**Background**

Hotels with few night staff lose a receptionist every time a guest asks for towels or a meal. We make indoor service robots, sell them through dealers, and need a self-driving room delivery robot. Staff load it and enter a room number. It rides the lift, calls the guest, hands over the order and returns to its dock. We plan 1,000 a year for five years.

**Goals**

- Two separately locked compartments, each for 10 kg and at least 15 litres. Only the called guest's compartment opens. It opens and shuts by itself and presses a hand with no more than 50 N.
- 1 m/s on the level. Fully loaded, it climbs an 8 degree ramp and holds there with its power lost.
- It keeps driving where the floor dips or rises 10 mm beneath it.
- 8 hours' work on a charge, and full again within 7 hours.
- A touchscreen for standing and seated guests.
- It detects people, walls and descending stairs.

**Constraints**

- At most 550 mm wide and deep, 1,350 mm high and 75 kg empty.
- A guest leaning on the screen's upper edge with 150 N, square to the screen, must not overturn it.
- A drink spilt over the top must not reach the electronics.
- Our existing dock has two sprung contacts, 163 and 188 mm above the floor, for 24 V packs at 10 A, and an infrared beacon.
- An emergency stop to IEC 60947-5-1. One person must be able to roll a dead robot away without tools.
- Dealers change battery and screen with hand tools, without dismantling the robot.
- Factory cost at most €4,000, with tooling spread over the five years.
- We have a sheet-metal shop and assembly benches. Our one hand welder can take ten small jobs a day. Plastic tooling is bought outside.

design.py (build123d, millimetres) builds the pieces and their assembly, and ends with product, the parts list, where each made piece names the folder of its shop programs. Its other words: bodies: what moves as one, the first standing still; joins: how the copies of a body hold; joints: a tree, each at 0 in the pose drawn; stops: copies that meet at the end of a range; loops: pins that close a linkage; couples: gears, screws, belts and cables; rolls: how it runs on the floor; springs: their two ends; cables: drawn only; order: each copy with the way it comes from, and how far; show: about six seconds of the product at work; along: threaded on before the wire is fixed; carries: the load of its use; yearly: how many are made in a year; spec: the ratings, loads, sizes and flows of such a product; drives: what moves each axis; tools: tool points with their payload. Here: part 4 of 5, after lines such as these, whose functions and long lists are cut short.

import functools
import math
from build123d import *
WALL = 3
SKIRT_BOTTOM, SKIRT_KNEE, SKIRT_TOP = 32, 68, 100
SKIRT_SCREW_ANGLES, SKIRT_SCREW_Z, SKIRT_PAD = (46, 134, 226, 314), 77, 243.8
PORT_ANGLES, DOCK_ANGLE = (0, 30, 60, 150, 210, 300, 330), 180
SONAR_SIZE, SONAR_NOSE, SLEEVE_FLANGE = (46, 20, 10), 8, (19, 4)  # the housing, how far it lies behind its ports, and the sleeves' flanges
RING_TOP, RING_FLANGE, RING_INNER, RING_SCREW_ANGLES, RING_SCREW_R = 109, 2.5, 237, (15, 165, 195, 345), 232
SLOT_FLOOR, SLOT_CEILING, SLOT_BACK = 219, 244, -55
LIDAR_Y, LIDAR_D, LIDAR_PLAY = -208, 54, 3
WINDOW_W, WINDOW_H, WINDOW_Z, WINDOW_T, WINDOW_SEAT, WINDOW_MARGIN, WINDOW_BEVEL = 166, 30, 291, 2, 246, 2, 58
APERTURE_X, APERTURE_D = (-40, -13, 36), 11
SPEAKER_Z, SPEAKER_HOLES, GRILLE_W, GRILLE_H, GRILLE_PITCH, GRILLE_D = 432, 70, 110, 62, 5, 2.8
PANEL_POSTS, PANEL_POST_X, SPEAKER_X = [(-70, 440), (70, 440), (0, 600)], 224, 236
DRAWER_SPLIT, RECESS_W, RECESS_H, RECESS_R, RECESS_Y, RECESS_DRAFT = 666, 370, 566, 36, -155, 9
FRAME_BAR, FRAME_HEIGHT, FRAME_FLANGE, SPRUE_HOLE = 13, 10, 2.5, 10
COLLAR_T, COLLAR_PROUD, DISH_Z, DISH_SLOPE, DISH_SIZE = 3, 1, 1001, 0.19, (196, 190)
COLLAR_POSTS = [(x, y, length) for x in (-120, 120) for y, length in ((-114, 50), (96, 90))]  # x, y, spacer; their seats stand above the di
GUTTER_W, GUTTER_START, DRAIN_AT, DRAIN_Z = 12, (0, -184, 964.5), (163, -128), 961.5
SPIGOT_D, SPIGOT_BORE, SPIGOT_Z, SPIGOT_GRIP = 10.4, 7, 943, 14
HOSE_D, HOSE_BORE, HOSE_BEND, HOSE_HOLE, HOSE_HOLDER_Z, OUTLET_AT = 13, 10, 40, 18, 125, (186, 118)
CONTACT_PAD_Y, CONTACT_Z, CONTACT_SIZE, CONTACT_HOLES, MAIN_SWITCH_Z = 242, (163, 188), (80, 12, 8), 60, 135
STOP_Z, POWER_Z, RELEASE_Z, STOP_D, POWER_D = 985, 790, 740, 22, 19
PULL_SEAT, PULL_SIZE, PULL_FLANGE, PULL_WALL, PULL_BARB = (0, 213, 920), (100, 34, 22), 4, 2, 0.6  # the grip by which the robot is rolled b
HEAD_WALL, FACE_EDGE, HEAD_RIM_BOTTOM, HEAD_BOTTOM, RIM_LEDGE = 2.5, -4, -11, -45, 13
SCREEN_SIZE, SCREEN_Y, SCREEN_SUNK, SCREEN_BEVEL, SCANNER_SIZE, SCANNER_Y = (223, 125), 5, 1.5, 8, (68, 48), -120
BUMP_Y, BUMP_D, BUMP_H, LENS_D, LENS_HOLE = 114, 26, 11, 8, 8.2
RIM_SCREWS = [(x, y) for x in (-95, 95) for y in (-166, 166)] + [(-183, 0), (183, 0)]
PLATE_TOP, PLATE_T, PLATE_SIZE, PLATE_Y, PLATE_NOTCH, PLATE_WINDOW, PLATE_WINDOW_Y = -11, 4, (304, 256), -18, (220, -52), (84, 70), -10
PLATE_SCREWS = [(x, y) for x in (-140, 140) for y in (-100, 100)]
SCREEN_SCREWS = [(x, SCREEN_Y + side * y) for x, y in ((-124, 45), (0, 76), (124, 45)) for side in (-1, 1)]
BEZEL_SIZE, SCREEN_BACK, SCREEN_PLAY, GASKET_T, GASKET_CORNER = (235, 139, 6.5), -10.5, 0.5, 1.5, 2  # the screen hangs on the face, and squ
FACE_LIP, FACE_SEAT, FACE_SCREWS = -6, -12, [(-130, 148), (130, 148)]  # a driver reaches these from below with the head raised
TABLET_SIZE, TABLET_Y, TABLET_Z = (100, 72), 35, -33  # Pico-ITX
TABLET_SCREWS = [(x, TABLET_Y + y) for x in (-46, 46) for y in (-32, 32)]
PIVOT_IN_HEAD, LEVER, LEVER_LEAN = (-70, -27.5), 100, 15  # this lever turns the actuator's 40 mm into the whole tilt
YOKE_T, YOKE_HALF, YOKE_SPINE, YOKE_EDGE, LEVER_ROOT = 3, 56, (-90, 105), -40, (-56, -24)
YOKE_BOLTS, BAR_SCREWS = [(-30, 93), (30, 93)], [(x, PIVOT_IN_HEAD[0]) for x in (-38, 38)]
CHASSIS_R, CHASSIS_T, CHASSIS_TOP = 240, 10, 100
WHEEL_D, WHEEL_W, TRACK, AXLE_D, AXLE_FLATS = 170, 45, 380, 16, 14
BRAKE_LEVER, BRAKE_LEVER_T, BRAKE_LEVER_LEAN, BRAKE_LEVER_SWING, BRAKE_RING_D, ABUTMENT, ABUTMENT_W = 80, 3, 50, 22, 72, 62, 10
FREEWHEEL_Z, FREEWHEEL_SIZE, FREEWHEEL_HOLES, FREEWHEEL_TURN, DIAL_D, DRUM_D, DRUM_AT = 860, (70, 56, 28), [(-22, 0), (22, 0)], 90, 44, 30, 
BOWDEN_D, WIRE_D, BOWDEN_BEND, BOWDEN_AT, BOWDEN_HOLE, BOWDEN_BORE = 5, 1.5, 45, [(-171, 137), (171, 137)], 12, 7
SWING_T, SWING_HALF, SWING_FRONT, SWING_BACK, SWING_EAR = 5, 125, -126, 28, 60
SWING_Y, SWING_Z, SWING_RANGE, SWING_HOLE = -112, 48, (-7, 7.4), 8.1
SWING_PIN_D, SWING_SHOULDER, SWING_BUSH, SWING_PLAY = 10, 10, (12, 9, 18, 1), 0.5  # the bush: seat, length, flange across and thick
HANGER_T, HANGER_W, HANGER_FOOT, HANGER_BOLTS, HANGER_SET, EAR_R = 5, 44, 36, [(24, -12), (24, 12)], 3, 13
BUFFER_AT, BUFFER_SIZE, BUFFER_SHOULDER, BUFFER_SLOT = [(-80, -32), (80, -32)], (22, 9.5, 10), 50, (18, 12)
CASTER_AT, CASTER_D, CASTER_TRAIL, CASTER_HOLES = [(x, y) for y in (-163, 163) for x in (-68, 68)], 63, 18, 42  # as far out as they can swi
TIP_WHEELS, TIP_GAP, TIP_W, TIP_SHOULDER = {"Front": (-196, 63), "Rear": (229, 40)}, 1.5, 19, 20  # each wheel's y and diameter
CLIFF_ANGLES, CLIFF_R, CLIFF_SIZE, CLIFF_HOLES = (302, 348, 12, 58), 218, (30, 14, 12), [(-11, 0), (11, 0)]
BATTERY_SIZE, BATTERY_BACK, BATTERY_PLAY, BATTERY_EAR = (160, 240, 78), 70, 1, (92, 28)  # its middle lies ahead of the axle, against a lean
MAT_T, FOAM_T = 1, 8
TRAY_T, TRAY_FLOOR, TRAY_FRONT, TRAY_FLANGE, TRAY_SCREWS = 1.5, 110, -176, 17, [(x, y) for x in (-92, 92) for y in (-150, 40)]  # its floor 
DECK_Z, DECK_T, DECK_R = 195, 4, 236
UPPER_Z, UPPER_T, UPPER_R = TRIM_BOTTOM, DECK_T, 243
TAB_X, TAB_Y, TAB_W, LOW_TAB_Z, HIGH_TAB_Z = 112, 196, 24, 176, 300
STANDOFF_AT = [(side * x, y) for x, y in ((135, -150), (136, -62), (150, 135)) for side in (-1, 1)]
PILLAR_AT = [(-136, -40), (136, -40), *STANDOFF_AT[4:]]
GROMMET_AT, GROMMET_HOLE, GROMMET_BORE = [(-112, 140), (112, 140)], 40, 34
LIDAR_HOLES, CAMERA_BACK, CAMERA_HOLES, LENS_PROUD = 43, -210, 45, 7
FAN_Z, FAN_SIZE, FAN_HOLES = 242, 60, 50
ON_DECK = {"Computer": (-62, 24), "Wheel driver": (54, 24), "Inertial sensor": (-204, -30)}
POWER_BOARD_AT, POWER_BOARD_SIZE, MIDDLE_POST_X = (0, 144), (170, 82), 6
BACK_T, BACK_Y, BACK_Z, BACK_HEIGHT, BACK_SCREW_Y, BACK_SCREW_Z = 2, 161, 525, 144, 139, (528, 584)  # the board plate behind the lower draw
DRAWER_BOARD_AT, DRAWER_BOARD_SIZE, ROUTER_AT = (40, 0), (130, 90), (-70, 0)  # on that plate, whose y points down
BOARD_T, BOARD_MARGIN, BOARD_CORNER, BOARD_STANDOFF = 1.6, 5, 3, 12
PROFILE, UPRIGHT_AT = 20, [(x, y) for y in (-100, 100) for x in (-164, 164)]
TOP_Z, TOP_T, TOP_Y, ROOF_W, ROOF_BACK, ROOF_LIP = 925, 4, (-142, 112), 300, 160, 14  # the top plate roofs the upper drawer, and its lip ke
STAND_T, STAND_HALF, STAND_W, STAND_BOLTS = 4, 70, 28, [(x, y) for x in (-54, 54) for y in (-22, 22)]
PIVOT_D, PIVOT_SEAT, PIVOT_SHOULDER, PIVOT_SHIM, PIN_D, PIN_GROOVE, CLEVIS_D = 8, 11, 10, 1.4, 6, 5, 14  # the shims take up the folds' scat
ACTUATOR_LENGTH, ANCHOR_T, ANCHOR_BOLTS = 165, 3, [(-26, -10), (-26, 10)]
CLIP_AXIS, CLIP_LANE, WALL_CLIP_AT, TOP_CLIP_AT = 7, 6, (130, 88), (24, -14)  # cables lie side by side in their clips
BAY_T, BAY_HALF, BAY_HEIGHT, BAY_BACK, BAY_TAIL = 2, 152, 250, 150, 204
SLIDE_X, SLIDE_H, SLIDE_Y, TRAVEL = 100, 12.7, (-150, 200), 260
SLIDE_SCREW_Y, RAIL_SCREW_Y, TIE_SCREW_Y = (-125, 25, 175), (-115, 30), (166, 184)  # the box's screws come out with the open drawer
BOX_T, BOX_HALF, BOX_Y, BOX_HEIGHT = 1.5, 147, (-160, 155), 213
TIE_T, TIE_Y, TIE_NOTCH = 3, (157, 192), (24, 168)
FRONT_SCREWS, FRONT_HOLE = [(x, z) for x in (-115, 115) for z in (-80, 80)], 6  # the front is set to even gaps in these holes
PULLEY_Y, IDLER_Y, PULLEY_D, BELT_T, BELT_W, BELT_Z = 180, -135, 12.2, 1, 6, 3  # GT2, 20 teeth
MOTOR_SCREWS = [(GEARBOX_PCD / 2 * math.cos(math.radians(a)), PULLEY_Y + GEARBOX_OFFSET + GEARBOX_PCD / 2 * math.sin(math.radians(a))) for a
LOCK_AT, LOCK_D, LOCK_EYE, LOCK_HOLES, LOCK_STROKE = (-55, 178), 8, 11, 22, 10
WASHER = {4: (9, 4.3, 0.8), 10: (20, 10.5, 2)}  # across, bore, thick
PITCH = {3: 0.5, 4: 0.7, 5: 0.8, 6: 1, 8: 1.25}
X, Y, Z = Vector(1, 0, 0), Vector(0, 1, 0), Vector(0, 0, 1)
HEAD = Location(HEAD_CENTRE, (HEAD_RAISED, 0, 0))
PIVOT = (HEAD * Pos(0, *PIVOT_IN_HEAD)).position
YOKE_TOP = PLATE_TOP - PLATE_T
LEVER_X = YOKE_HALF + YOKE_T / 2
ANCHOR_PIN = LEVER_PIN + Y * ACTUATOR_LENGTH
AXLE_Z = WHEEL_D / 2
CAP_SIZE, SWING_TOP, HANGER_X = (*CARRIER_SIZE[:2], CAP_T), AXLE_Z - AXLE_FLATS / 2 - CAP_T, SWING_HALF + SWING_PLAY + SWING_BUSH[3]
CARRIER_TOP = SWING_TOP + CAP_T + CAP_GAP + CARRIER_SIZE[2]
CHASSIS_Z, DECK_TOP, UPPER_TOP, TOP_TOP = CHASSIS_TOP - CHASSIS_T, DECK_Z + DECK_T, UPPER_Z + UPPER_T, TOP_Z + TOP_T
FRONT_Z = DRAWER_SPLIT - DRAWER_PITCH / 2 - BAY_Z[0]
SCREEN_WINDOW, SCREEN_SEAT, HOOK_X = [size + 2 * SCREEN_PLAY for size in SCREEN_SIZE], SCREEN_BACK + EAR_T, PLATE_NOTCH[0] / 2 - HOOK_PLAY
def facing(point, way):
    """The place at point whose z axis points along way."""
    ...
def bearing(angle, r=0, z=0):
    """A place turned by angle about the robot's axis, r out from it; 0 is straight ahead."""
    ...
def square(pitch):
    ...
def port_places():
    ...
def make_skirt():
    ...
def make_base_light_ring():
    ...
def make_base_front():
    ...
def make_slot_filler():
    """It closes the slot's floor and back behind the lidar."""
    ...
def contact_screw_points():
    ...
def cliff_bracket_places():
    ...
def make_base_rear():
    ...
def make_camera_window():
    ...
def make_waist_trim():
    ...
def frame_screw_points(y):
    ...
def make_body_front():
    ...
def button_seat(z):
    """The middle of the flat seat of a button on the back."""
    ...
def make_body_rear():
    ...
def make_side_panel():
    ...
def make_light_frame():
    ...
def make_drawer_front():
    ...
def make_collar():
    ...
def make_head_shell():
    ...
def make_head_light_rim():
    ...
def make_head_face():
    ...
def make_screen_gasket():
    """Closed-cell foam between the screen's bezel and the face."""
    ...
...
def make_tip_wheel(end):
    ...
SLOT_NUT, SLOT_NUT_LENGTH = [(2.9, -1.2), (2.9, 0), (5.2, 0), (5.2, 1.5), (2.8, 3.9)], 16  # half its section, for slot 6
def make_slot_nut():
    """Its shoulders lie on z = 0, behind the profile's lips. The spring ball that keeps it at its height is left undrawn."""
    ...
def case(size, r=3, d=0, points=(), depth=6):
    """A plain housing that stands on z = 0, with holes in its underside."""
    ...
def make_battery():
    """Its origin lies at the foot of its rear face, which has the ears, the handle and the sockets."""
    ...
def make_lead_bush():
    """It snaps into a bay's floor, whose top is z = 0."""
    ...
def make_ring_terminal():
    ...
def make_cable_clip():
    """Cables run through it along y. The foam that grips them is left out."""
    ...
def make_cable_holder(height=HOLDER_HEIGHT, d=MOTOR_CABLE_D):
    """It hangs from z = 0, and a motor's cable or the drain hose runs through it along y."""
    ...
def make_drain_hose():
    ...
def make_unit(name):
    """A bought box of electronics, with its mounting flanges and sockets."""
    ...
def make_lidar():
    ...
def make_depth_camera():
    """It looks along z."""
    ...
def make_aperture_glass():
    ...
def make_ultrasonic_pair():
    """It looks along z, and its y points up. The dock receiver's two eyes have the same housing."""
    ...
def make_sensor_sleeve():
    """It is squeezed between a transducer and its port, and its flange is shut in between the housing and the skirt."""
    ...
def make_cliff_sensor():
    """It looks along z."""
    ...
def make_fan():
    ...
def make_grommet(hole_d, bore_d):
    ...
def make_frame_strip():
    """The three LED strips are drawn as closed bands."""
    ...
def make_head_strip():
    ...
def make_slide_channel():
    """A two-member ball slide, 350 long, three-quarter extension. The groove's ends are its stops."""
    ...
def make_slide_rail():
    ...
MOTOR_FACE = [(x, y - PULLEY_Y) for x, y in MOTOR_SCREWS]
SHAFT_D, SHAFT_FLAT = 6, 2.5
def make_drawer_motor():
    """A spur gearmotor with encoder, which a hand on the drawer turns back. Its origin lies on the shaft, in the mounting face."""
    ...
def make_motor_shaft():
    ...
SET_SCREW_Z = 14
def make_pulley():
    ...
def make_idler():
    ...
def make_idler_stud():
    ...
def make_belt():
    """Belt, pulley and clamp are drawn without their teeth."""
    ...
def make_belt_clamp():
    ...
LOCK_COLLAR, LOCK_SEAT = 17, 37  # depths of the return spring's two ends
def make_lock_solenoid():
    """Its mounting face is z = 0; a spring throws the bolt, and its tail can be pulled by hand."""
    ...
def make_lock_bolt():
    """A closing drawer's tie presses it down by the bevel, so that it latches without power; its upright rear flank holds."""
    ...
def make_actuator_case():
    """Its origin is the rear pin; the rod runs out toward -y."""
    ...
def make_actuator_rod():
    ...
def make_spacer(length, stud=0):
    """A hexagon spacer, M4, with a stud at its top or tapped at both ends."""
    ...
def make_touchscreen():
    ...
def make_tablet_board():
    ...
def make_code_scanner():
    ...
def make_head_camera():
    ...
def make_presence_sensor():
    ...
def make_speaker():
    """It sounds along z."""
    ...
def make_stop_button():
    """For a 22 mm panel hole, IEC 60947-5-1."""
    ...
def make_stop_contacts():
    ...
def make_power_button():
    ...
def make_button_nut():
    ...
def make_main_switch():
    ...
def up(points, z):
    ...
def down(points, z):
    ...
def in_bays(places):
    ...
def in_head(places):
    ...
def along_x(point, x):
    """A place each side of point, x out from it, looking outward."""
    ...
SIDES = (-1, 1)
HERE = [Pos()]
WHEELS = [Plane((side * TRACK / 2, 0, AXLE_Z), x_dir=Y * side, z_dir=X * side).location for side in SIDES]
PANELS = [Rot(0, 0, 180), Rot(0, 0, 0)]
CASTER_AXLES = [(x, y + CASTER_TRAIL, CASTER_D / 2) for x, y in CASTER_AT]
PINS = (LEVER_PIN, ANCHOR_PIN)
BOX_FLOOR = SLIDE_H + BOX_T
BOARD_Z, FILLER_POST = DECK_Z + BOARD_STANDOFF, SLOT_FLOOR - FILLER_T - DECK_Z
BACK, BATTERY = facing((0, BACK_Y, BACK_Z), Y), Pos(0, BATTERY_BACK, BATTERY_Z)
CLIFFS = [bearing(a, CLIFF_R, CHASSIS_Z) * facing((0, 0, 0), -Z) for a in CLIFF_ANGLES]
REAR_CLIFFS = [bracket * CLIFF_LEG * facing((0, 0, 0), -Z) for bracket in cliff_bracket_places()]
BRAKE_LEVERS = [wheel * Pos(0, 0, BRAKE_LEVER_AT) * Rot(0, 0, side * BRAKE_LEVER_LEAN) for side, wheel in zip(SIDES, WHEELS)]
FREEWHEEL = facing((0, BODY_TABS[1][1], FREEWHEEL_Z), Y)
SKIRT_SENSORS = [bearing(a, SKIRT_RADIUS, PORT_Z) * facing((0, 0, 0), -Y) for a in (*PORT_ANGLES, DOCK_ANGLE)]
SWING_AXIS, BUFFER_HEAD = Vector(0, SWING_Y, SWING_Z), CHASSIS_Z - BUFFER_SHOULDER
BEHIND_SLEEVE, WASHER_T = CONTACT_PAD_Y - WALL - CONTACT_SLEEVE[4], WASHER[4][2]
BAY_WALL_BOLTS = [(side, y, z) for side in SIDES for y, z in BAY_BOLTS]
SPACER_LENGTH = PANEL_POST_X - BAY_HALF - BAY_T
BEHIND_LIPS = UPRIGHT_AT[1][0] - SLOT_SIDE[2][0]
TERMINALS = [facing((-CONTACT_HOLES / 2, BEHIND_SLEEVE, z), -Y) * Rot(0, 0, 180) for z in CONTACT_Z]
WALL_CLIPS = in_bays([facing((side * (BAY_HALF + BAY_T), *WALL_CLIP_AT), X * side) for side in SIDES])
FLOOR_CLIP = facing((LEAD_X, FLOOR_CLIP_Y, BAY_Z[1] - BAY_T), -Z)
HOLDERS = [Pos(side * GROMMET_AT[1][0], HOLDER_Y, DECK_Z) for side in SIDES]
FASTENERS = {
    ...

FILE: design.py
    "Rail screw": ("ISO7380 M4x8", in_bays(up(RAIL_SCREWS, BOX_FLOOR + WASHER_T))),
    "Tie screw": ("ISO7380 M4x8", in_bays(up(TIE_SCREWS, SLIDE_H + TIE_T))),
    "Motor screw": ("ISO7380 M3x6", in_bays(up(MOTOR_SCREWS, 0))),
    "Pulley screw": ("ISO4026 M3x5", in_bays([facing((0, PULLEY_Y + SHAFT_FLAT + 5, SET_SCREW_Z), Y)])),
    "Idler nut": ("ISO10511 M4", in_bays(down([(0, IDLER_Y)], -BAY_T))),
    "Clamp screw": ("ISO7380 M3x8", in_bays(up(CLAMP_SCREWS, SLIDE_H + TIE_T))),
    "Sensor screw": ("ISO7380 M3x6", in_bays(down(SENSOR_SCREWS, -BAY_T))),
    "Lock screw": ("ISO7380 M3x6", in_bays(up(LOCK_SCREWS, 0))),
    "Front washer": ("ISO7089 M4", in_bays([facing((x, BOX_Y[0] + BOX_T, FRONT_Z + z), Y) for x, z in FRONT_SCREWS])),
    "Front screw": ("TAPPING 3.5x9.5", in_bays([facing((x, BOX_Y[0] + BOX_T + WASHER_T, FRONT_Z + z), Y) for x, z in FRONT_SCREWS])),
    "Panel insert": ("INSERT M4x8", [turn * facing((PANEL_POST_X, y, z), -X) for turn in PANELS for y, z in PANEL_POSTS]),
    "Panel screw": ("ISO7380 M4x8", [turn * facing((BAY_HALF, y, z), -X) for turn in PANELS for y, z in PANEL_POSTS]),
    "Speaker screw": ("TAPPING 2.9x9.5", [turn * facing((SPEAKER_X - 1.5, y, SPEAKER_Z + z), -X) for turn in PANELS for y, z in square(SPEAKER_HOLES)]),
    "Stand bolt": ("ISO7380 M5x16", up(STAND_HOLES, TOP_TOP + STAND_T) + up(ANCHOR_HOLES, TOP_TOP + ANCHOR_T)),
    "Stand nut": ("ISO10511 M5", down(STAND_HOLES + ANCHOR_HOLES, TOP_Z)),
    "Spacer screw": ("ISO7380 M4x12", down([p[:2] for p in COLLAR_POSTS], TOP_Z)),
    "Collar seal": ("NYLON M4", [Pos(x, y, TOP_TOP + length + COLLAR_T) for x, y, length in COLLAR_POSTS]),
    "Collar screw": ("ISO7380 M4x10", [Pos(x, y, TOP_TOP + length + COLLAR_T + WASHER_T) for x, y, length in COLLAR_POSTS]),
    "Freewheel screw": ("ISO7380 M4x10", [FREEWHEEL * place for place in down(FREEWHEEL_HOLES, -TOP_T)]),
    "Bar screw": ("ISO7380 M5x20", in_head(up(BAR_SCREWS, PLATE_TOP))),
    "Pin clip": ("DIN6799 5", [facing(p + X * (GROOVE_AT - CLEVIS_D / 2), X) * Rot(0, 0, 180) for p in PINS]),
    "Yoke bolt": ("ISO7380 M5x16", in_head(up(YOKE_BOLTS, PLATE_TOP))),
    "Yoke nut": ("ISO10511 M5", in_head(down(YOKE_BOLTS, YOKE_TOP - YOKE_T))),
    "Plate screw": ("TAPPING 4.2x16", in_head(up(PLATE_SCREWS, PLATE_TOP))),
    "Face insert": ("INSERT M3x4", in_head(down(SCREEN_SCREWS, SCREEN_SEAT) + down(FACE_SCREWS, FACE_SEAT))),
    "Screen screw": ("ISO7380 M3x6", in_head(down(SCREEN_SCREWS, SCREEN_BACK))),
    "Face screw": ("ISO7380 M3x8", in_head(down(FACE_SCREWS, FACE_SEAT - HEAD_WALL))),
    "Tablet screw": ("TAPPING 2.9x9.5", in_head(up(TABLET_SCREWS, TABLET_Z + BOARD_T))),
    "Rim screw": ("TAPPING 2.9x9.5", in_head(up(RIM_SCREWS, HEAD_RIM_BOTTOM + HEAD_WALL))),
}
COUNT = {name: len(places) for name, (_, places) in FASTENERS.items()}


def fasteners(name):
    size, places = FASTENERS[name]
    return [place * make_fastener(size) for place in places]


def copies(part, places):
    return [place * part for place in places]


if __name__ == "__main__":
    assembly = Compound(children=[
        Pos(0, 0, CHASSIS_Z) * make_chassis(),  # Chassis-1
        *copies(make_skirt_bracket(), [bearing(a, SKIRT_PAD, CHASSIS_Z) for a in SKIRT_SCREW_ANGLES]),  # Skirt bracket
        *copies(make_cliff_bracket(), cliff_bracket_places()),  # Cliff bracket
        Pos(*TIP_FEET["Front"], CHASSIS_Z) * make_front_tip_bracket(),  # Front tip bracket-1
        Pos(*TIP_FEET["Rear"], CHASSIS_Z) * make_rear_tip_bracket(),  # Rear tip bracket-1
        Pos() * make_skirt(),  # Skirt-1
        Pos() * make_base_light_ring(),  # Base light ring-1
        Pos() * make_base_front(),  # Base front-1
        Pos() * make_base_rear(),  # Base rear-1
        Pos() * make_camera_window(),  # Camera window-1
        Pos() * make_waist_trim(),  # Waist trim-1
        Pos() * make_body_front(),  # Body front-1
        Pos() * make_body_rear(),  # Body rear-1
        *copies(make_side_panel(), PANELS),  # Side panel
        Pos() * make_light_frame(),  # Light frame-1
        *copies(make_drawer_front(), in_bays([facing((0, BOX_Y[0], FRONT_Z), -Y)])),  # Drawer front
        Pos() * make_collar(),  # Collar-1
        HEAD * make_head_shell(),  # Head shell-1
        HEAD * make_head_light_rim(),  # Head light rim-1
        HEAD * make_head_face(),  # Head face-1
        HEAD * Pos(0, SCREEN_Y, -WALL - GASKET_T) * make_screen_gasket(),  # Screen gasket-1
        HEAD * Pos(0, 0, HEAD_BOTTOM - WALL) * make_glow_ring(),  # Glow ring-1
        Pos(0, 0, SLOT_FLOOR) * make_slot_filler(),  # Slot filler-1
        *copies(make_frame_sleeve(), [facing(p, Y) for p in frame_screw_points(RECESS_Y - FRAME_FLANGE)]),  # Frame sleeve
        Pos(0, 0, SWING_TOP) * make_swing_frame(),  # Swing frame-1
        *copies(make_swing_hanger(), [Pos(0, SWING_Y) * turn * Pos(HANGER_X, 0, CHASSIS_Z) for turn in PANELS]),  # Swing hanger
        *copies(make_wheel_carrier(), up(CARRIERS, AXLE_Z)),  # Wheel carrier
        *copies(make_axle_cap(), up(CARRIERS, SWING_TOP)),  # Axle cap
        *copies(make_guide_post(), up(CARRIERS, CARRIER_TOP) + down(CARRIERS, DECK_Z)),  # Guide post
        *copies(make_spring(), up(CARRIERS, CARRIER_TOP)),  # Spring
        *copies(make_standoff(), up(STANDOFF_AT, CHASSIS_TOP)),  # Standoff
        *copies(make_pillar(), up(PILLAR_AT, DECK_TOP)),  # Pillar
        Pos(0, 0, TRAY_FLOOR) * make_battery_tray(),  # Battery tray-1
        Pos(0, 0, DECK_Z) * make_lidar_deck(),  # Lidar deck-1
        Pos(0, 0, UPPER_Z) * make_upper_deck(),  # Upper deck-1
        *copies(make_upright(), up(UPRIGHT_AT, UPPER_TOP)),  # Upright
        Pos(0, 0, TOP_Z) * make_top_plate(),  # Top plate-1
        *copies(make_charge_contact(), [facing((0, CONTACT_PAD_Y, z), Y) for z in CONTACT_Z]),  # Charge contact
        *copies(make_contact_sleeve(), [facing(Vector(p) - Y * WALL, Y) for p in contact_screw_points()]),  # Contact sleeve
        Pos(*POWER_BOARD_AT, BOARD_Z) * make_power_board(),  # Power board-1
        BACK * make_board_plate(),  # Board plate-1
        BACK * Pos(*DRAWER_BOARD_AT, BOARD_STANDOFF) * make_drawer_board(),  # Drawer board-1
        *copies(make_bay(), in_bays(HERE)),  # Bay
        *copies(make_drawer_box(), in_bays([Pos(0, 0, SLIDE_H)])),  # Drawer box
        *copies(make_drawer_end(), in_bays([Plane((0, y, SLIDE_H), x_dir=X * side, z_dir=Y * -side).location for side, y in zip(SIDES, BOX_Y)])),  # Drawer end
        *copies(make_drawer_tie(), in_bays([Pos(0, 0, SLIDE_H)])),  # Drawer tie
        Pos(0, PIVOT.Y, TOP_TOP) * make_head_stand(),  # Head stand-1
        HEAD * make_head_yoke(),  # Head yoke-1
        HEAD * make_head_plate(),  # Head plate-1
        Pos(LEVER_X, ANCHOR_PIN.Y, TOP_TOP) * make_actuator_anchor(),  # Actuator anchor-1
        *copies(make_pivot_bush(), along_x(PIVOT, STAND_HALF)),  # Pivot bush
        HEAD * facing((0, *PIVOT_IN_HEAD), X) * make_pivot_bar(),  # Pivot bar-1
        *copies(make_clevis_pin(), [facing(p - X * CLEVIS_D / 2, X) for p in PINS]),  # Clevis pin
        *copies(make_hub_motor_stator(), WHEELS),  # Hub motor stator
        *copies(make_hub_motor_rotor(), WHEELS),  # Hub motor rotor
        *copies(make_tyre(), WHEELS),  # Tyre
        *copies(make_hub_motor_brake(), WHEELS),  # Hub motor brake
        *copies(make_brake_lever(), BRAKE_LEVERS),  # Brake lever
        FREEWHEEL * make_freewheel_case(),  # Freewheel case-1
        FREEWHEEL * make_freewheel_knob(),  # Freewheel knob-1
        facing(PULL_SEAT, Y) * make_pocket_pull(),  # Pocket pull-1
        *copies(make_swing_bush(), along_x(SWING_AXIS, HANGER_X)),  # Swing bush
        *copies(shoulder_screw(SWING_PIN_D, SWING_SHOULDER), along_x(SWING_AXIS, SWING_HALF + SWING_SHOULDER)),  # Swing screw
        *copies(shoulder_screw(SWING_PIN_D, BUFFER_SHOULDER), down(BUFFER_AT, BUFFER_HEAD)),  # Buffer screw
        *copies(tube(*BUFFER_SIZE), up(BUFFER_AT, BUFFER_HEAD + WASHER[10][2])),  # Lower buffer
        *copies(tube(*BUFFER_SIZE), down(BUFFER_AT, CHASSIS_Z)),  # Upper buffer
        *copies(make_caster_plate(), up(CASTER_AT, CHASSIS_Z)),  # Caster plate
        *copies(make_caster_fork(), up(CASTER_AT, CHASSIS_Z)),  # Caster fork
        *copies(make_caster_wheel(), [facing(p, X) for p in CASTER_AXLES]),  # Caster wheel
        facing(TIP_AXLES["Front"], X) * make_tip_wheel("Front"),  # Front tip wheel-1
        facing(TIP_AXLES["Rear"], X) * make_tip_wheel("Rear"),  # Rear tip wheel-1
        *copies(shoulder_screw(SWING_PIN_D, TIP_SHOULDER), [facing(axle - X * TIP_SHOULDER / 2, -X) for axle in TIP_AXLES.values()]),  # Tip screw
        Pos(0, BATTERY_BACK - BATTERY_SIZE[1] / 2 - 3, TRAY_FLOOR) * case((BATTERY_SIZE[0] - 4, BATTERY_SIZE[1] - 6, MAT_T)),  # Battery mat-1
        BATTERY * make_battery(),  # Battery-1
        Pos(0, BATTERY_BACK - BATTERY_SIZE[1] + 40, DECK_Z - FOAM_T) * case((120, 40, FOAM_T)),  # Battery pad-1
        *copies(make_ring_terminal(), TERMINALS),  # Ring terminal
        *copies(make_cable_clip(), WALL_CLIPS + up([(side * TOP_CLIP_AT[0], TOP_CLIP_AT[1]) for side in SIDES], TOP_TOP) + [FLOOR_CLIP]),  # Cable clip
        *copies(make_lead_bush(), in_bays(up(LEAD_AT, 0))),  # Lead bush
        *copies(make_cable_holder(), HOLDERS),  # Cable holder
        Pos(*ON_DECK["Computer"], DECK_TOP) * make_unit("Computer"),  # Computer-1
        Pos(*ON_DECK["Wheel driver"], DECK_TOP) * make_unit("Wheel driver"),  # Wheel driver-1
        BACK * Pos(*ROUTER_AT, BACK_T) * make_unit("Router"),  # Router-1
        Pos(*ON_DECK["Inertial sensor"], DECK_TOP) * make_unit("Inertial sensor"),  # Inertial sensor-1
        Pos(0, LIDAR_Y, DECK_TOP) * make_lidar(),  # Lidar-1
        facing((0, CAMERA_BACK, WINDOW_Z), -Y) * make_depth_camera(),  # Depth camera-1
        *copies(make_aperture_glass(), [facing((x, -math.sqrt((WINDOW_SEAT + WINDOW_T / 2) ** 2 - x * x), WINDOW_Z), -Y) for x in APERTURE_X]),  # Aperture glass
        *copies(make_ultrasonic_pair(), SKIRT_SENSORS[:-1]),  # Ultrasonic pair
        SKIRT_SENSORS[-1] * make_ultrasonic_pair(),  # Dock receiver-1
        *copies(make_sensor_sleeve(), [place * Pos(0, 0, SLEEVE_FLANGE[1] - SONAR_NOSE) for place in port_places()]),  # Sensor sleeve
        *copies(make_cliff_sensor(), CLIFFS + REAR_CLIFFS),  # Cliff sensor
        facing((0, TAB_Y, FAN_Z), Y) * make_fan(),  # Fan-1
        *copies(make_grommet(GROMMET_HOLE, GROMMET_BORE), up(GROMMET_AT, DECK_Z) + up(GROMMET_AT, UPPER_Z)),  # Grommet
        *copies(make_grommet(BOWDEN_HOLE, BOWDEN_BORE), up(BOWDEN_AT, DECK_Z) + up(BOWDEN_AT, UPPER_Z)),  # Bowden grommet
        *copies(make_grommet(HOSE_HOLE, HOSE_D), [Pos(*OUTLET_AT, DECK_Z), Pos(*DRAIN_AT, UPPER_Z), Pos(*DRAIN_AT, TOP_Z)]),  # Hose grommet
        Pos() * make_drain_hose(),  # Drain hose-1
        Pos(*DRAIN_AT, SPIGOT_Z + 4) * tube(HOSE_D + 1.4, HOSE_D, 7),  # Hose clip-1
        *copies(make_cable_holder(DRAIN_AT[0] - BAY_HALF - BAY_T, HOSE_D), in_bays([facing((BAY_HALF + BAY_T, DRAIN_AT[1], HOSE_HOLDER_Z), -X)])),  # Hose holder
        Pos(0, 0, SKIRT_TOP + RING_FLANGE) * tube(492, 478, 1.5),  # Base LED strip-1
        facing((0, RECESS_Y, DRAWER_SPLIT), -Y) * make_frame_strip(),  # Frame LED strip-1
        HEAD * Pos(0, 0, HEAD_RIM_BOTTOM + HEAD_WALL) * make_head_strip(),  # Head LED strip-1
        *copies(make_slide_channel(), in_bays(up([(-SLIDE_X, 0), (SLIDE_X, 0)], 0))),  # Slide channel
        *copies(make_slide_rail(), in_bays(up([(-SLIDE_X, 0), (SLIDE_X, 0)], 0))),  # Slide rail
        *copies(make_drawer_motor(), in_bays([Pos(0, PULLEY_Y, -BAY_T)])),  # Drawer motor
        *copies(make_motor_shaft(), in_bays([Pos(0, PULLEY_Y, -BAY_T)])),  # Motor shaft
        *copies(make_pulley(), in_bays([Pos(0, PULLEY_Y, 0)])),  # Pulley
        *copies(make_idler(), in_bays([Pos(0, IDLER_Y, 0)])),  # Idler
        *copies(make_idler_stud(), in_bays([Pos(0, IDLER_Y, 0)])),  # Idler stud
        *copies(make_belt(), in_bays(HERE)),  # Belt
        *copies(make_belt_clamp(), in_bays(HERE)),  # Belt clamp
        *copies(case((10, 20, 8), 1, 3, [(0, -6), (0, 6)]), in_bays(up(SENSOR_AT, 0))),  # End sensor
        *copies(make_lock_solenoid(), in_bays(up([LOCK_AT], -BAY_T))),  # Lock solenoid
        *copies(make_lock_bolt(), in_bays(up([LOCK_AT], -BAY_T))),  # Lock bolt
        *copies(tube(9, 8, LOCK_SEAT - LOCK_COLLAR), in_bays(up([LOCK_AT], -BAY_T - LOCK_SEAT))),  # Lock spring
        Pos(ANCHOR_PIN) * make_actuator_case(),  # Actuator case-1
        Pos(ANCHOR_PIN) * make_actuator_rod(),  # Actuator rod-1
        *copies(shoulder_screw(PIVOT_D, PIVOT_SHOULDER), along_x(PIVOT, BAR_HALF + PIVOT_SHOULDER)),  # Pivot screw
        *copies(tube(14, PIVOT_D + 0.05, PIVOT_SHIM), along_x(PIVOT, BAR_HALF)),  # Pivot shim

        *copies(make_spacer(SPACER_LENGTH, 6), [turn * facing((BAY_HALF + BAY_T, y, z), X) for turn in PANELS for y, z in PANEL_POSTS]),  # Panel spacer
        *copies(make_slot_nut(), in_bays([facing((side * BEHIND_LIPS, y, z), X * side) for side, y, z in BAY_WALL_BOLTS])),  # Bay nut
        *copies(make_spacer(COLLAR_POSTS[0][2]), up([p[:2] for p in COLLAR_POSTS[::2]], TOP_TOP)),  # Short spacer
        *copies(make_spacer(COLLAR_POSTS[1][2]), up([p[:2] for p in COLLAR_POSTS[1::2]], TOP_TOP)),  # Long spacer
        HEAD * make_touchscreen(),  # Touchscreen-1
        HEAD * Pos(0, 0, TABLET_Z) * make_tablet_board(),  # Android board-1
        HEAD * Pos(0, SCANNER_Y, 0) * make_code_scanner(),  # Code scanner-1
        HEAD * Pos(0, BUMP_Y, 0) * make_head_camera(),  # Head camera-1
        HEAD * make_presence_sensor(),  # Presence sensor-1
        *copies(make_speaker(), [turn * facing((SPEAKER_X, 0, SPEAKER_Z), X) for turn in PANELS]),  # Speaker
        facing(button_seat(STOP_Z), Y) * make_stop_button(),  # Stop button-1
        facing(button_seat(STOP_Z) - Y * WALL, Y) * make_stop_contacts(),  # Stop contacts-1
        facing(button_seat(POWER_Z), Y) * make_power_button(),  # Power button-1
        facing(button_seat(RELEASE_Z), Y) * make_power_button(),  # Release button-1
        *copies(make_button_nut(), [facing(button_seat(z) - Y * WALL, -Y) for z in (POWER_Z, RELEASE_Z)]),  # Button nut
        facing((0, CONTACT_PAD_Y, MAIN_SWITCH_Z), Y) * make_main_switch(),  # Main switch-1
        *fasteners("Caster bolt"),  # Caster bolt
        *fasteners("Tip bolt"),  # Tip bolt
        *fasteners("Tip nut"),  # Tip nut
        *fasteners("Hanger bolt"),  # Hanger bolt
        *fasteners("Bracket screw"),  # Bracket screw
        *fasteners("Cap screw"),  # Cap screw
        *fasteners("Swing nut"),  # Swing nut
        *fasteners("Buffer washer"),  # Buffer washer
        *fasteners("Post screw"),  # Post screw
        *fasteners("Standoff screw"),  # Standoff screw
        *fasteners("Deck screw"),  # Deck screw
        *fasteners("Pillar nut"),  # Pillar nut
        *fasteners("Pillar screw"),  # Pillar screw
        *fasteners("Tray screw"),  # Tray screw
        *fasteners("Tray nut"),  # Tray nut
        *fasteners("Battery screw"),  # Battery screw
        *fasteners("Filler standoff"),  # Filler standoff
        *fasteners("Filler screw"),  # Filler screw
        *fasteners("Cliff screw"),  # Cliff screw
        *fasteners("Rear cliff screw"),  # Rear cliff screw
        *fasteners("Cliff bracket screw"),  # Cliff bracket screw
        *fasteners("Sonar screw"),  # Sonar screw
        *fasteners("Ring screw"),  # Ring screw
        *fasteners("Skirt screw"),  # Skirt screw
        *fasteners("Lidar screw"),  # Lidar screw
        *fasteners("Unit screw"),  # Unit screw
        *fasteners("Router screw"),  # Router screw
        *fasteners("Router nut"),  # Router nut
        *fasteners("Back screw"),  # Back screw
        *fasteners("Back nut"),  # Back nut
        *fasteners("Fan bolt"),  # Fan bolt
        *fasteners("Fan nut"),  # Fan nut
        *fasteners("Board standoff"),  # Board standoff
        *fasteners("Board screw"),  # Board screw
        *fasteners("Tab nut"),  # Tab nut
        *fasteners("Base front screw"),  # Base front screw
        *fasteners("Base rear screw"),  # Base rear screw
        *fasteners("Body rear screw"),  # Body rear screw
        *fasteners("Camera screw"),  # Camera screw
        *fasteners("Trim screw"),  # Trim screw
        *fasteners("Upright screw"),  # Upright screw
        *fasteners("Contact screw"),  # Contact screw
        *fasteners("Contact nut"),  # Contact nut
        *fasteners("Bay bolt"),  # Bay bolt
        *fasteners("Frame screw"),  # Frame screw
        *fasteners("Crossbar washer"),  # Crossbar washer
        *fasteners("Crossbar screw"),  # Crossbar screw
        *fasteners("Crossbar nut"),  # Crossbar nut
        *fasteners("Frame nut"),  # Frame nut
        *fasteners("Slide screw"),  # Slide screw
        *fasteners("Rail seal"),  # Rail seal
        *fasteners("Rail screw"),  # Rail screw
        *fasteners("Tie screw"),  # Tie screw
        *fasteners("Motor screw"),  # Motor screw
        *fasteners("Pulley screw"),  # Pulley screw
        *fasteners("Idler nut"),  # Idler nut
        *fasteners("Clamp screw"),  # Clamp screw
        *fasteners("Sensor screw"),  # Sensor screw
        *fasteners("Lock screw"),  # Lock screw
        *fasteners("Front washer"),  # Front washer
        *fasteners("Front screw"),  # Front screw
        *fasteners("Panel insert"),  # Panel insert
        *fasteners("Panel screw"),  # Panel screw
        *fasteners("Speaker screw"),  # Speaker screw
        *fasteners("Stand bolt"),  # Stand bolt
        *fasteners("Stand nut"),  # Stand nut
        *fasteners("Spacer screw"),  # Spacer screw
        *fasteners("Collar seal"),  # Collar seal
        *fasteners("Collar screw"),  # Collar screw
        *fasteners("Freewheel screw"),  # Freewheel screw
        *fasteners("Bar screw"),  # Bar screw
        *fasteners("Pin clip"),  # Pin clip
        *fasteners("Yoke bolt"),  # Yoke bolt
        *fasteners("Yoke nut"),  # Yoke nut
        *fasteners("Plate screw"),  # Plate screw
        *fasteners("Face insert"),  # Face insert
        *fasteners("Screen screw"),  # Screen screw
        *fasteners("Face screw"),  # Face screw
        *fasteners("Tablet screw"),  # Tablet screw
        *fasteners("Rim screw"),  # Rim screw
    ])


# ======================================================================== The product

def names(piece, first=1, last=None):
    return [f"{piece}-{k}" for k in range(first, (last or COUNT[piece]) + 1)]


def half(piece, k, count=None):
    """The copies of the first (k = 1) or second (k = 2) of two like groups."""
    each = (count or COUNT[piece]) // 2
    return names(piece, (k - 1) * each + 1, k * each)


def of_board(piece, k):
    """The posts or screws of the power board (k = 1) or the drawer board (k = 2)."""
    first = len(POWER_BOARD_POSTS)
    return names(piece, 1, first) if k == 1 else names(piece, first + 1)


def put(what, way=None, travel=30, **more):
    step = {"put": [what] if isinstance(what, str) else what, **more}
    return {**step, "from": list(Vector(way)), "travel": travel} if way is not None else step


def drive_in(piece, chosen=None, travel=28):
    """Steps that bring fasteners in along their own axes."""
    ways = {}
    for name in chosen or names(piece):
        place = FASTENERS[piece][1][int(name.rpartition("-")[2]) - 1]
        ways.setdefault(tuple(round(v, 4) for v in place.z_axis.direction), []).append(name)
    return [put(some, way, travel) for way, some in ways.items()]


def group(name, *steps):
    return {"group": name, "steps": list(steps)}


def made(material, finish):
    return {"material": material, "finish": finish}


def bought(name, finish, grams, material=None, threads=None, **more):
    given = {"bought": name, "finish": finish, "grams": grams, "material": material, "threads": threads, **more}
    return {key: value for key, value in given.items() if value is not None}


def thread(d, start, way, length, male=False, pitch=None):
    return {"male": male, "d": d, "pitch": pitch or PITCH[d], "from": list(start), "to": list(Vector(start) + Vector(way) * length)}


def underside(d, points, depth, z=0):
    return [thread(d, (*p, z), Z, depth) for p in points]


WHITE, BLACK, BLUE, COATED = "white plastic", "#141416 plastic", "#7d9bff plastic", "dark grey paint"
STEEL, STRONG_STEEL, SHEET, ALUMINIUM = "mild steel S235", "structural steel S355", "aluminium 5052-H32", "aluminium 6061-T6"
BRASS, BRIGHT_STEEL = "brass C360", "free-cutting steel 11SMnPb30"

MADE = {
    "Chassis": made(STEEL, COATED),
    "Skirt bracket": made(STEEL, "zinc steel"),
    "Cliff bracket": made(STEEL, "zinc steel"),
    "Front tip bracket": made(STEEL, "zinc steel"),
    "Rear tip bracket": made(STEEL, "zinc steel"),
    "Skirt": made("ABS", BLACK),
    "Base light ring": made("PC", BLUE),
    "Base front": made("ABS", WHITE),
    "Base rear": made("ABS", WHITE),
    "Camera window": made("acrylic", BLACK),
    "Waist trim": made("ABS", BLACK),
    "Body front": made("ABS", WHITE),
    "Body rear": made("ABS", WHITE),
    "Side panel": made("ABS", "#202124 plastic"),
    "Light frame": made("acrylic", BLUE),
    "Drawer front": made("ABS", "#ececec plastic"),
    "Collar": made("ABS", BLACK),
    "Head shell": made("ABS", WHITE),
    "Head light rim": made("acrylic", BLUE),
    "Head face": made("ABS", BLACK),
    "Screen gasket": made("foam", "black rubber"),
    "Glow ring": made("acrylic", BLUE),
    "Slot filler": made(SHEET, "white paint"),
    "Frame sleeve": made(BRASS, "nickel"),
    "Swing frame": made(STEEL, "zinc steel"),
    "Swing hanger": made(STEEL, "zinc steel"),
    "Wheel carrier": made(ALUMINIUM, "aluminium"),
    "Axle cap": made(STEEL, "zinc steel"),
    "Guide post": made("stainless steel 303", "stainless steel"),
    "Spring": made("spring steel", "blackened steel"),
    "Standoff": made(ALUMINIUM, "aluminium"),
    "Pillar": made(ALUMINIUM, "aluminium"),
    "Battery tray": made("steel DC01", COATED),
    "Lidar deck": made(STEEL, COATED),
    "Upper deck": made(STEEL, COATED),
    "Upright": made("aluminium 6063-T6", "aluminium"),
    "Top plate": made(SHEET, "aluminium"),
    "Charge contact": made(BRASS, "nickel"),
    "Contact sleeve": made(BRASS, "nickel"),
    "Board plate": made(SHEET, "aluminium"),
    "Power board": made("FR4", "green plastic"),
    "Drawer board": made("FR4", "green plastic"),
    "Bay": made(SHEET, "aluminium"),
    "Drawer box": made(SHEET, "white paint"),
    "Drawer end": made(SHEET, "white paint"),
    "Drawer tie": made(SHEET, "aluminium"),
    "Head stand": made(STRONG_STEEL, "black paint"),
    "Head yoke": made(SHEET, "black paint"),
    "Head plate": made(SHEET, "aluminium"),
    "Actuator anchor": made(STEEL, "zinc steel"),
    "Pivot bush": made("phosphor bronze", "bronze"),
    "Pivot bar": made(BRIGHT_STEEL, "blackened steel"),
    "Clevis pin": made("stainless steel 303", "stainless steel"),
}

HUB_MOTOR = "brushless hub motor 6.5 inch, 24 V 250 W, with spring-applied 8 N m brake and its hand-release lever, Hall sensors, 1024-line encoder, sealed bearings and tyre"
CASTER = "swivel caster 63 mm, 50 kg, polyurethane tread, ball bearings"
FREEWHEEL_CONTROL = "quarter-turn control for two Bowden cables, 24 mm pull, latching at both ends, with NC contact 24 V 3 A"
SLIDE = "ball-bearing drawer slide 35 x 350 for flat mounting, 3/4 extension, 25 kg a pair lying flat"
GEARMOTOR = "spur gear motor 37 mm, 24 V 8 W, 30:1, 150 rpm, 0.25 N m, with Hall encoder"
IDLER = "GT2 idler, 6 mm belt, on a ball bearing with M4 stud"
SOLENOID = "solenoid latch 24 V 8 W, 10 mm stroke, spring return, with a bevelled bolt that cannot turn"
ACTUATOR = "lead screw linear actuator 24 V 20 W, 200 N, 40 mm stroke, self-locking to 500 N, with end switches and Hall encoder"
STOP = "emergency stop button 22 mm, latching, two NC contacts 24 V 3 A"
POWER_BUTTON = "push button 19 mm, 24 V 2 A, with nut"


def bought_shoulder_screw(d, shoulder, grams):
    size, length = SHOULDER_SCREW[d][3:]
    return bought(f"shoulder screw ISO 7379 {d} x {shoulder}, M{size}", "blackened steel", grams, "steel", [thread(size, (0, 0, -shoulder), -Z, length, True)])


BOUGHT = {
    "Hub motor stator": bought(HUB_MOTOR, "steel", 1500, "steel"),
    "Hub motor rotor": bought(HUB_MOTOR, "aluminium", 1050, "aluminium"),
    "Tyre": bought(HUB_MOTOR, "black rubber", 400, "rubber"),
    "Hub motor brake": bought(HUB_MOTOR, "blackened steel", 480, "steel"),
    "Brake lever": bought(HUB_MOTOR, "zinc steel", 45, "steel"),
    "Freewheel case": bought(FREEWHEEL_CONTROL, BLACK, 110, "PA6-GF30", underside(4, FREEWHEEL_HOLES, 8)),
    "Freewheel knob": bought(FREEWHEEL_CONTROL, BLACK, 35, "PA6-GF30"),
    "Pocket pull": bought("snap-in pocket pull 108 x 42 for a 3 mm panel", WHITE, 25, "ABS"),
    "Swing bush": bought("flanged polymer plain bush 10 x 12 x 9", "#55565a plastic", 1, "acetal (POM)"),
    "Swing screw": bought_shoulder_screw(SWING_PIN_D, SWING_SHOULDER, 21),
    "Buffer screw": bought_shoulder_screw(SWING_PIN_D, BUFFER_SHOULDER, 46),
    **{name: bought("rubber buffer ring 22 x 9.5 x 10", "black rubber", 4, "rubber") for name in ("Lower buffer", "Upper buffer")},
    "Caster plate": bought(CASTER, "zinc steel", 110, "steel"),
    "Caster fork": bought(CASTER, "zinc steel", 110, "steel"),
    "Caster wheel": bought(CASTER, BLACK, 80, "PA6"),
    **{f"{end} tip wheel": bought(f"polyamide wheel {d} x {TIP_W}, plain bore 10, 80 kg", BLACK, grams, "PA6") for (end, (_, d)), grams in zip(TIP_WHEELS.items(), (64, 25))},
    "Tip screw": bought_shoulder_screw(SWING_PIN_D, TIP_SHOULDER, 27),
    "Battery": bought("lithium-ion battery pack 24 V 45 Ah with protection board, thermistor, RS-485 gauge and switch input", "#2456a8 plastic", 6200),
    "Battery mat": bought("insulating mat 156 x 234 x 1, self-adhesive", BLACK, 44, "PC"),
    "Battery pad": bought("foam pad 120 x 40 x 8, self-adhesive", "black rubber", 4, "foam"),
    "Ring terminal": bought("crimp ring terminal M4, 2.5 mm2", "nickel", 1, "copper"),
    "Lead bush": bought("snap bushing 16 for 2 mm sheet", BLACK, 0.6, "PA6"),
    "Cable clip": bought("flat cable clip 32 wide with foam pad, self-adhesive", WHITE, 4, "PA6"),
    "Cable holder": bought("stand-off cable holder 30 high for a 7 mm cable, self-adhesive", WHITE, 1, "PA6"),
    "Computer": bought("fanless navigation computer 24 V 20 W", "blackened steel", 800, "aluminium"),
    "Wheel driver": bought("dual hub motor servo driver 24 V, 2 x 15 A, CAN, with enable input and brake output", "aluminium", 430, "aluminium"),
    "Router": bought("4G and Wi-Fi router 12 V 4 W with built-in aerials", "dark grey plastic", 120),
    "Inertial sensor": bought("inertial sensor 5 V 0.2 W, USB", "#b02a20 paint", 35, "aluminium"),
    "Lidar": bought("2D lidar 5 V 2 W, 56 x 56 x 43", BLACK, 120, None, underside(3, square(LIDAR_HOLES), 7)),
    "Depth camera": bought("structured-light depth camera 5 V 2.5 W, USB", BLACK, 100, None, underside(3, [(-CAMERA_HOLES / 2, 0), (CAMERA_HOLES / 2, 0)], 7)),
    "Aperture glass": bought("filter glass disc 11 x 2", "#6a6c72 plastic", 0.5, "glass"),
    "Ultrasonic pair": bought("ultrasonic range sensor 5 V 0.1 W, RS-485, two transducers, with screw ears", "#2c2d30 plastic", 15),
    "Dock receiver": bought("infrared docking sensor 5 V 0.1 W, RS-485, two eyes, with screw ears", "#2c2d30 plastic", 15),
    "Sensor sleeve": bought("flanged silicone sleeve for a 14 mm transducer", "black rubber", 0.9, "silicone"),
    "Cliff sensor": bought("infrared cliff sensor 5 V 0.1 W, time of flight to 600 mm, RS-485", BLACK, 7, None, underside(3, CLIFF_HOLES, 7)),
    "Fan": bought("fan 60 x 15, 12 V 1.5 W", BLACK, 40),
    "Grommet": bought("rubber grommet 40 for 4 mm sheet", "black rubber", 4, "rubber"),
    "Bowden grommet": bought("rubber grommet 12 for 4 mm sheet", "black rubber", 1, "rubber"),
    "Hose grommet": bought("rubber grommet 18 for 4 mm sheet", "black rubber", 2, "rubber"),
    "Drain hose": bought("silicone hose 10 x 13, 1.1 m", WHITE, 68, "silicone", tube=HOSE_D),
    "Hose clip": bought("spring band hose clip 13", "stainless steel", 2, "stainless steel"),
    "Hose holder": bought("holder for a 13 mm hose, self-adhesive", WHITE, 1, "PA6"),
    "Base LED strip": bought("side-bending LED strip, blue, 12 V 3 W, self-adhesive", WHITE, 25),
    "Frame LED strip": bought("side-bending LED strip, blue, 12 V 3.5 W, self-adhesive", WHITE, 25),
    "Head LED strip": bought("side-bending LED strip, blue, 12 V 2.5 W, self-adhesive", WHITE, 18),
    "Slide channel": bought(SLIDE, "zinc steel", 250, "steel", underside(4, [(0, y) for y in SLIDE_SCREW_Y], 4.5)),
    "Slide rail": bought(SLIDE, "zinc steel", 150, "steel", underside(4, [(0, y) for y in RAIL_SCREW_Y + TIE_SCREW_Y], SLIDE_H - 5, 5)),
    "Drawer motor": bought(GEARMOTOR, "zinc steel", 170, "steel", underside(3, MOTOR_FACE, 6, -6)),
    "Motor shaft": bought(GEARMOTOR, "steel", 20, "steel"),
    "Pulley": bought("GT2 pulley, 20 teeth, 6 mm bore", "aluminium", 6, "aluminium", [thread(3, (0, 3, SET_SCREW_Z), Y, 5)]),
    "Idler": bought(IDLER, "aluminium", 4, "aluminium"),
    "Idler stud": bought(IDLER, "steel", 4, "steel", [thread(4, (0, 0, 0), -Z, 9, True)]),
    "Belt": bought("GT2 toothed belt 670 x 6, closed", "black rubber", 6, "rubber"),
    "Belt clamp": bought("GT2 belt clamp with toothed slot", "aluminium", 13, "aluminium", underside(3, CLAMP_SCREWS, 8, SLIDE_H - 8)),
    "End sensor": bought("flat inductive sensor 5 V 0.05 W, side-sensing, 4 mm on all metals", "#e0a020 plastic", 5, None, underside(3, [(0, -6), (0, 6)], 6)),
    "Lock solenoid": bought(SOLENOID, "zinc steel", 110, "steel", underside(3, [(-LOCK_HOLES / 2, 0), (LOCK_HOLES / 2, 0)], 6, -6)),
    "Lock bolt": bought(SOLENOID, "steel", 18, "steel"),
    "Lock spring": bought(SOLENOID, "stainless steel", 0.4, "spring steel"),
    "Actuator case": bought(ACTUATOR, "aluminium", 260, "aluminium"),
    "Actuator rod": bought(ACTUATOR, "stainless steel", 70, "steel"),
    "Pivot screw": bought_shoulder_screw(PIVOT_D, PIVOT_SHOULDER, 12),
    "Pivot shim": bought("shim washer DIN 988 8 x 14, picked to fit", "steel", 1, "steel"),
    "Panel spacer": bought("hexagon spacer M4 x 70, male and female", "zinc steel", 29, "steel", [thread(4, (0, 0, 0), Z, 10), thread(4, (0, 0, SPACER_LENGTH), Z, 6, True)]),
    "Bay nut": bought("T-slot nut M5 for slot 6, 16 long, with spring ball", "zinc steel", 4, "steel", underside(5, [(0, 0)], SLOT_NUT[-1][1] - SLOT_NUT[0][1], SLOT_NUT[0][1])),
    **{name: bought(f"hexagon spacer M4 x {length}, female", "zinc steel", round(0.4 * length), "steel", [thread(4, (0, 0, 0), Z, 10), thread(4, (0, 0, length), -Z, 10)]) for name, (_, _, length) in zip(("Short spacer", "Long spacer"), COLLAR_POSTS)},
    "Touchscreen": bought("touchscreen 10.1 inch with cover glass, 5 V 4 W", "#4f9fe0 plastic", 420),
    "Android board": bought("Android display board 12 V 6 W with audio amplifier 2 x 3 W", "green plastic", 90),
    "Code scanner": bought("QR code scanner module 5 V 1 W with window", "#b9ccd2 plastic", 60),
    "Head camera": bought("camera module 5 V 1 W, USB", BLACK, 6),
    "Presence sensor": bought("infrared presence sensor 5 V 0.1 W", BLACK, 2),
    "Speaker": bought("loudspeaker with an 82 mm square frame, 8 ohm 5 W", "blackened steel", 170),
    "Stop button": bought(STOP, "#c81e14 plastic", 30, None, [thread(STOP_D, (0, 0, 0), -Z, 16, True, 1)]),
    "Stop contacts": bought(STOP, "dark grey plastic", 35, None, [thread(STOP_D, (0, 0, 0), -Z, 15, False, 1)]),
    **{name: bought(POWER_BUTTON, "stainless steel", 18, None, [thread(POWER_D, (0, 0, 0), -Z, 18, True, 1)]) for name in ("Power button", "Release button")},
    "Button nut": bought(POWER_BUTTON, "stainless steel", 3, "steel", [thread(POWER_D, (0, 0, 0), Z, 3, False, 1)]),
    "Main switch": {"bought": "SWITCH rocker"},
}

HEAD_UP = HEAD.z_axis.direction
SIDE_NAMES, LEVELS = ("right", "left"), ("lower", "upper")  # the robot's own right is -x
BODIES = {
    "frame": [],
    "swing": ["Swing frame-1", *names("Cap screw"), *names("Swing nut"), *half("Post screw", 1)]
    + [f"{piece}-{k}" for piece in ("Wheel carrier", "Axle cap", "Hub motor stator", "Hub motor brake", "Guide post", "Swing screw") for k in (1, 2)],
    **{f"{side} wheel": [f"Hub motor rotor-{k}", f"Tyre-{k}"] for k, side in enumerate(SIDE_NAMES, 1)},
    **{f"{side} brake lever": [f"Brake lever-{k}"] for k, side in enumerate(SIDE_NAMES, 1)},
    "freewheel knob": ["Freewheel knob-1"],
    **{f"{end.lower()} tip wheel": [f"{end} tip wheel-1"] for end in TIP_WHEELS},
    **{f"caster fork {k}": [f"Caster fork-{k}"] for k in range(1, 5)},
    **{f"caster wheel {k}": [f"Caster wheel-{k}"] for k in range(1, 5)},
    **{f"{level} drawer": [f"Drawer box-{k}", f"Drawer front-{k}", f"Drawer tie-{k}", f"Belt clamp-{k}", *half("Drawer end", k, 4), *half("Slide rail", k, 4)]
       + [copy for piece in ("Rail seal", "Rail screw", "Tie screw", "Clamp screw", "Front washer", "Front screw") for copy in half(piece, k)] for k, level in enumerate(LEVELS, 1)},
    **{f"{level} pulley": [f"Motor shaft-{k}", f"Pulley-{k}", f"Pulley screw-{k}"] for k, level in enumerate(LEVELS, 1)},
    **{f"{level} idler": [f"Idler-{k}"] for k, level in enumerate(LEVELS, 1)},
    **{f"{level} bolt": [f"Lock bolt-{k}"] for k, level in enumerate(LEVELS, 1)},
    "head": [f"{piece}-1" for piece in ("Head shell", "Head light rim", "Head face", "Screen gasket", "Glow ring", "Head yoke", "Head plate", "Head LED strip", "Touchscreen", "Android board", "Code scanner", "Head camera", "Presence sensor")]
    + ["Pivot bar-1", *names("Pivot screw", 1, 2), *names("Pivot shim", 1, 2)]
    + [copy for piece in ("Bar screw", "Yoke bolt", "Yoke nut", "Plate screw", "Face insert", "Screen screw", "Face screw", "Tablet screw", "Rim screw") for copy in names(piece)],
    "actuator case": ["Actuator case-1", "Clevis pin-2", "Pin clip-2"],
    "actuator rod": ["Actuator rod-1", "Clevis pin-1", "Pin clip-1"],
}

IN_SKIRT = [*names("Ultrasonic pair", 1, len(PORT_ANGLES)), "Dock receiver-1"]
JOINS = [
    *[[f"Swing bush-{k}", f"Swing hanger-{k}", "press"] for k in (1, 2)],  # sold oversize and drawn as pressed in
    *[[f"Pivot bush-{k}", "Head stand-1", "press"] for k in (1, 2)],
    *[[sleeve, other, "press"] for k, sensor in enumerate(IN_SKIRT, 1) for sleeve in names("Sensor sleeve", 2 * k - 1, 2 * k) for other in ("Skirt-1", sensor)],
    # Clinch nuts and standoffs are squeezed in until the sheet flows into their undercut
    *[[nut, "Top plate-1", "press"] for nut in names("Tab nut")],
    *[[post, "Lidar deck-1", "press"] for post in of_board("Board standoff", 1) + names("Filler standoff")],
    *[[insert, "Board plate-1", "press"] for insert in of_board("Board standoff", 2) + names("Router nut")],
    *[[nut, plate, "press"] for piece, plate in (("Tray nut", "Battery tray-1"), ("Back nut", "Bay-1"), ("Crossbar nut", "Bay-2")) for nut in names(piece)],
    *[[nut, f"Bay-{k}", "press"] for k in (1, 2) for nut in half("Frame nut", k)],
    *[[insert, f"Side panel-{k}", "press"] for k in (1, 2) for insert in half("Panel insert", k)],  # knurled and melted in
    *[[insert, "Head face-1", "press"] for insert in names("Face insert")],
    *[[end, f"Drawer box-{k}", "weld"] for k in (1, 2) for end in half("Drawer end", k, 4)],  # one TIG seam round three sides, whose bead is left undrawn
    *[[f"Aperture glass-{k}", "Camera window-1", "glue"] for k in (1, 2, 3)],
    *[[f"{ring} buffer-{k}", f"Buffer screw-{k}", "press"] for ring in ("Upper", "Lower") for k in (1, 2)],
    *[[bush, f"Bay-{k}", "snap"] for k in (1, 2) for bush in half("Lead bush", k, 4)],
    ["Head face-1", "Head plate-1", "snap"],
    ["Pocket pull-1", "Body rear-1", "snap"],
    ["Drain hose-1", "Collar-1", "press"],
    ["Hose clip-1", "Drain hose-1", "clamp"],
    *[[f"Cable clip-{k}", part, "glue"] for k, part in enumerate(["Bay-1", "Bay-1", "Bay-2", "Bay-2", "Top plate-1", "Top plate-1", "Bay-2"], 1)],
    *[[holder, "Lidar deck-1", "glue"] for holder in names("Cable holder", 1, len(HOLDERS))],
    *[[f"Hose holder-{k}", f"Bay-{k}", "glue"] for k in (1, 2)],
    ["Battery mat-1", "Battery tray-1", "glue"],
    ["Battery pad-1", "Lidar deck-1", "glue"],
    ["Camera window-1", "Base front-1", "glue"],
    ["Base LED strip-1", "Base light ring-1", "glue"],
    ["Frame LED strip-1", "Body front-1", "glue"],
    ["Head LED strip-1", "Head light rim-1", "glue"],
    ["Glow ring-1", "Head shell-1", "glue"],
    ["Presence sensor-1", "Head shell-1", "glue"],
    ["Code scanner-1", "Head face-1", "glue"],
    ["Head camera-1", "Head face-1", "glue"],
    ["Main switch-1", "Base rear-1", "snap"],
]


def joint(name, kind, on, moves, at, axis, **more):
    return {"name": name, "type": kind, "on": on, "moves": moves, "at": list(at), "axis": list(axis), **more}


JOINTS = [joint("suspension", "hinge", "frame", "swing", SWING_AXIS + X * (HANGER_X + HANGER_T / 2), X, range=list(SWING_RANGE))]
STOPS = [{"joint": "suspension", "at": at, "between": ["Swing frame-1", buffer]} for at, buffer in zip(SWING_RANGE, ("Lower buffer-2", "Upper buffer-2"))]
COUPLES, DRIVES, SPRINGS = [], [], []
for k, (side, name, seat) in enumerate(zip(SIDES, SIDE_NAMES, CARRIERS), 1):
    JOINTS += [joint(f"{name} wheel", "hinge", "swing", f"{name} wheel", (side * TRACK / 2, 0, AXLE_Z), X)]
    DRIVES += [{"joint": f"{name} wheel", "by": [f"Hub motor stator-{k}", f"Hub motor rotor-{k}"], "rated": 6, "peak": 16, "speed": 720, "brake": True}]
    SPRINGS += [{"copy": f"Spring-{k}", "from": ["frame", [*seat, DECK_Z]], "to": ["swing", [*seat, CARRIER_TOP]]}]
    JOINTS += [joint(f"{name} brake release", "hinge", "swing", f"{name} brake lever", BRAKE_LEVERS[k - 1].position, -X)]
    COUPLES += [{"follows": f"{name} brake release", "drive": "freewheel", "ratio": BRAKE_LEVER_SWING / FREEWHEEL_TURN, "cable": True}]
JOINTS += [joint("freewheel", "hinge", "frame", "freewheel knob", FREEWHEEL.position + Y * DRUM_AT, Y, range=[0, FREEWHEEL_TURN], holds_by=["Freewheel knob-1", "Freewheel case-1"])]
STOPS += [{"joint": "freewheel", "at": at, "between": ["Freewheel knob-1", "Freewheel case-1"]} for at in (0, FREEWHEEL_TURN)]
JOINTS += [joint(f"{end.lower()} tip wheel", "hinge", "frame", f"{end.lower()} tip wheel", axle, X) for end, axle in TIP_AXLES.items()]
for k, (at, axle) in enumerate(zip(CASTER_AT, CASTER_AXLES), 1):
    JOINTS += [joint(f"caster swivel {k}", "hinge", "frame", f"caster fork {k}", (*at, CHASSIS_Z - 12), Z), joint(f"caster roll {k}", "hinge", f"caster fork {k}", f"caster wheel {k}", axle, X)]
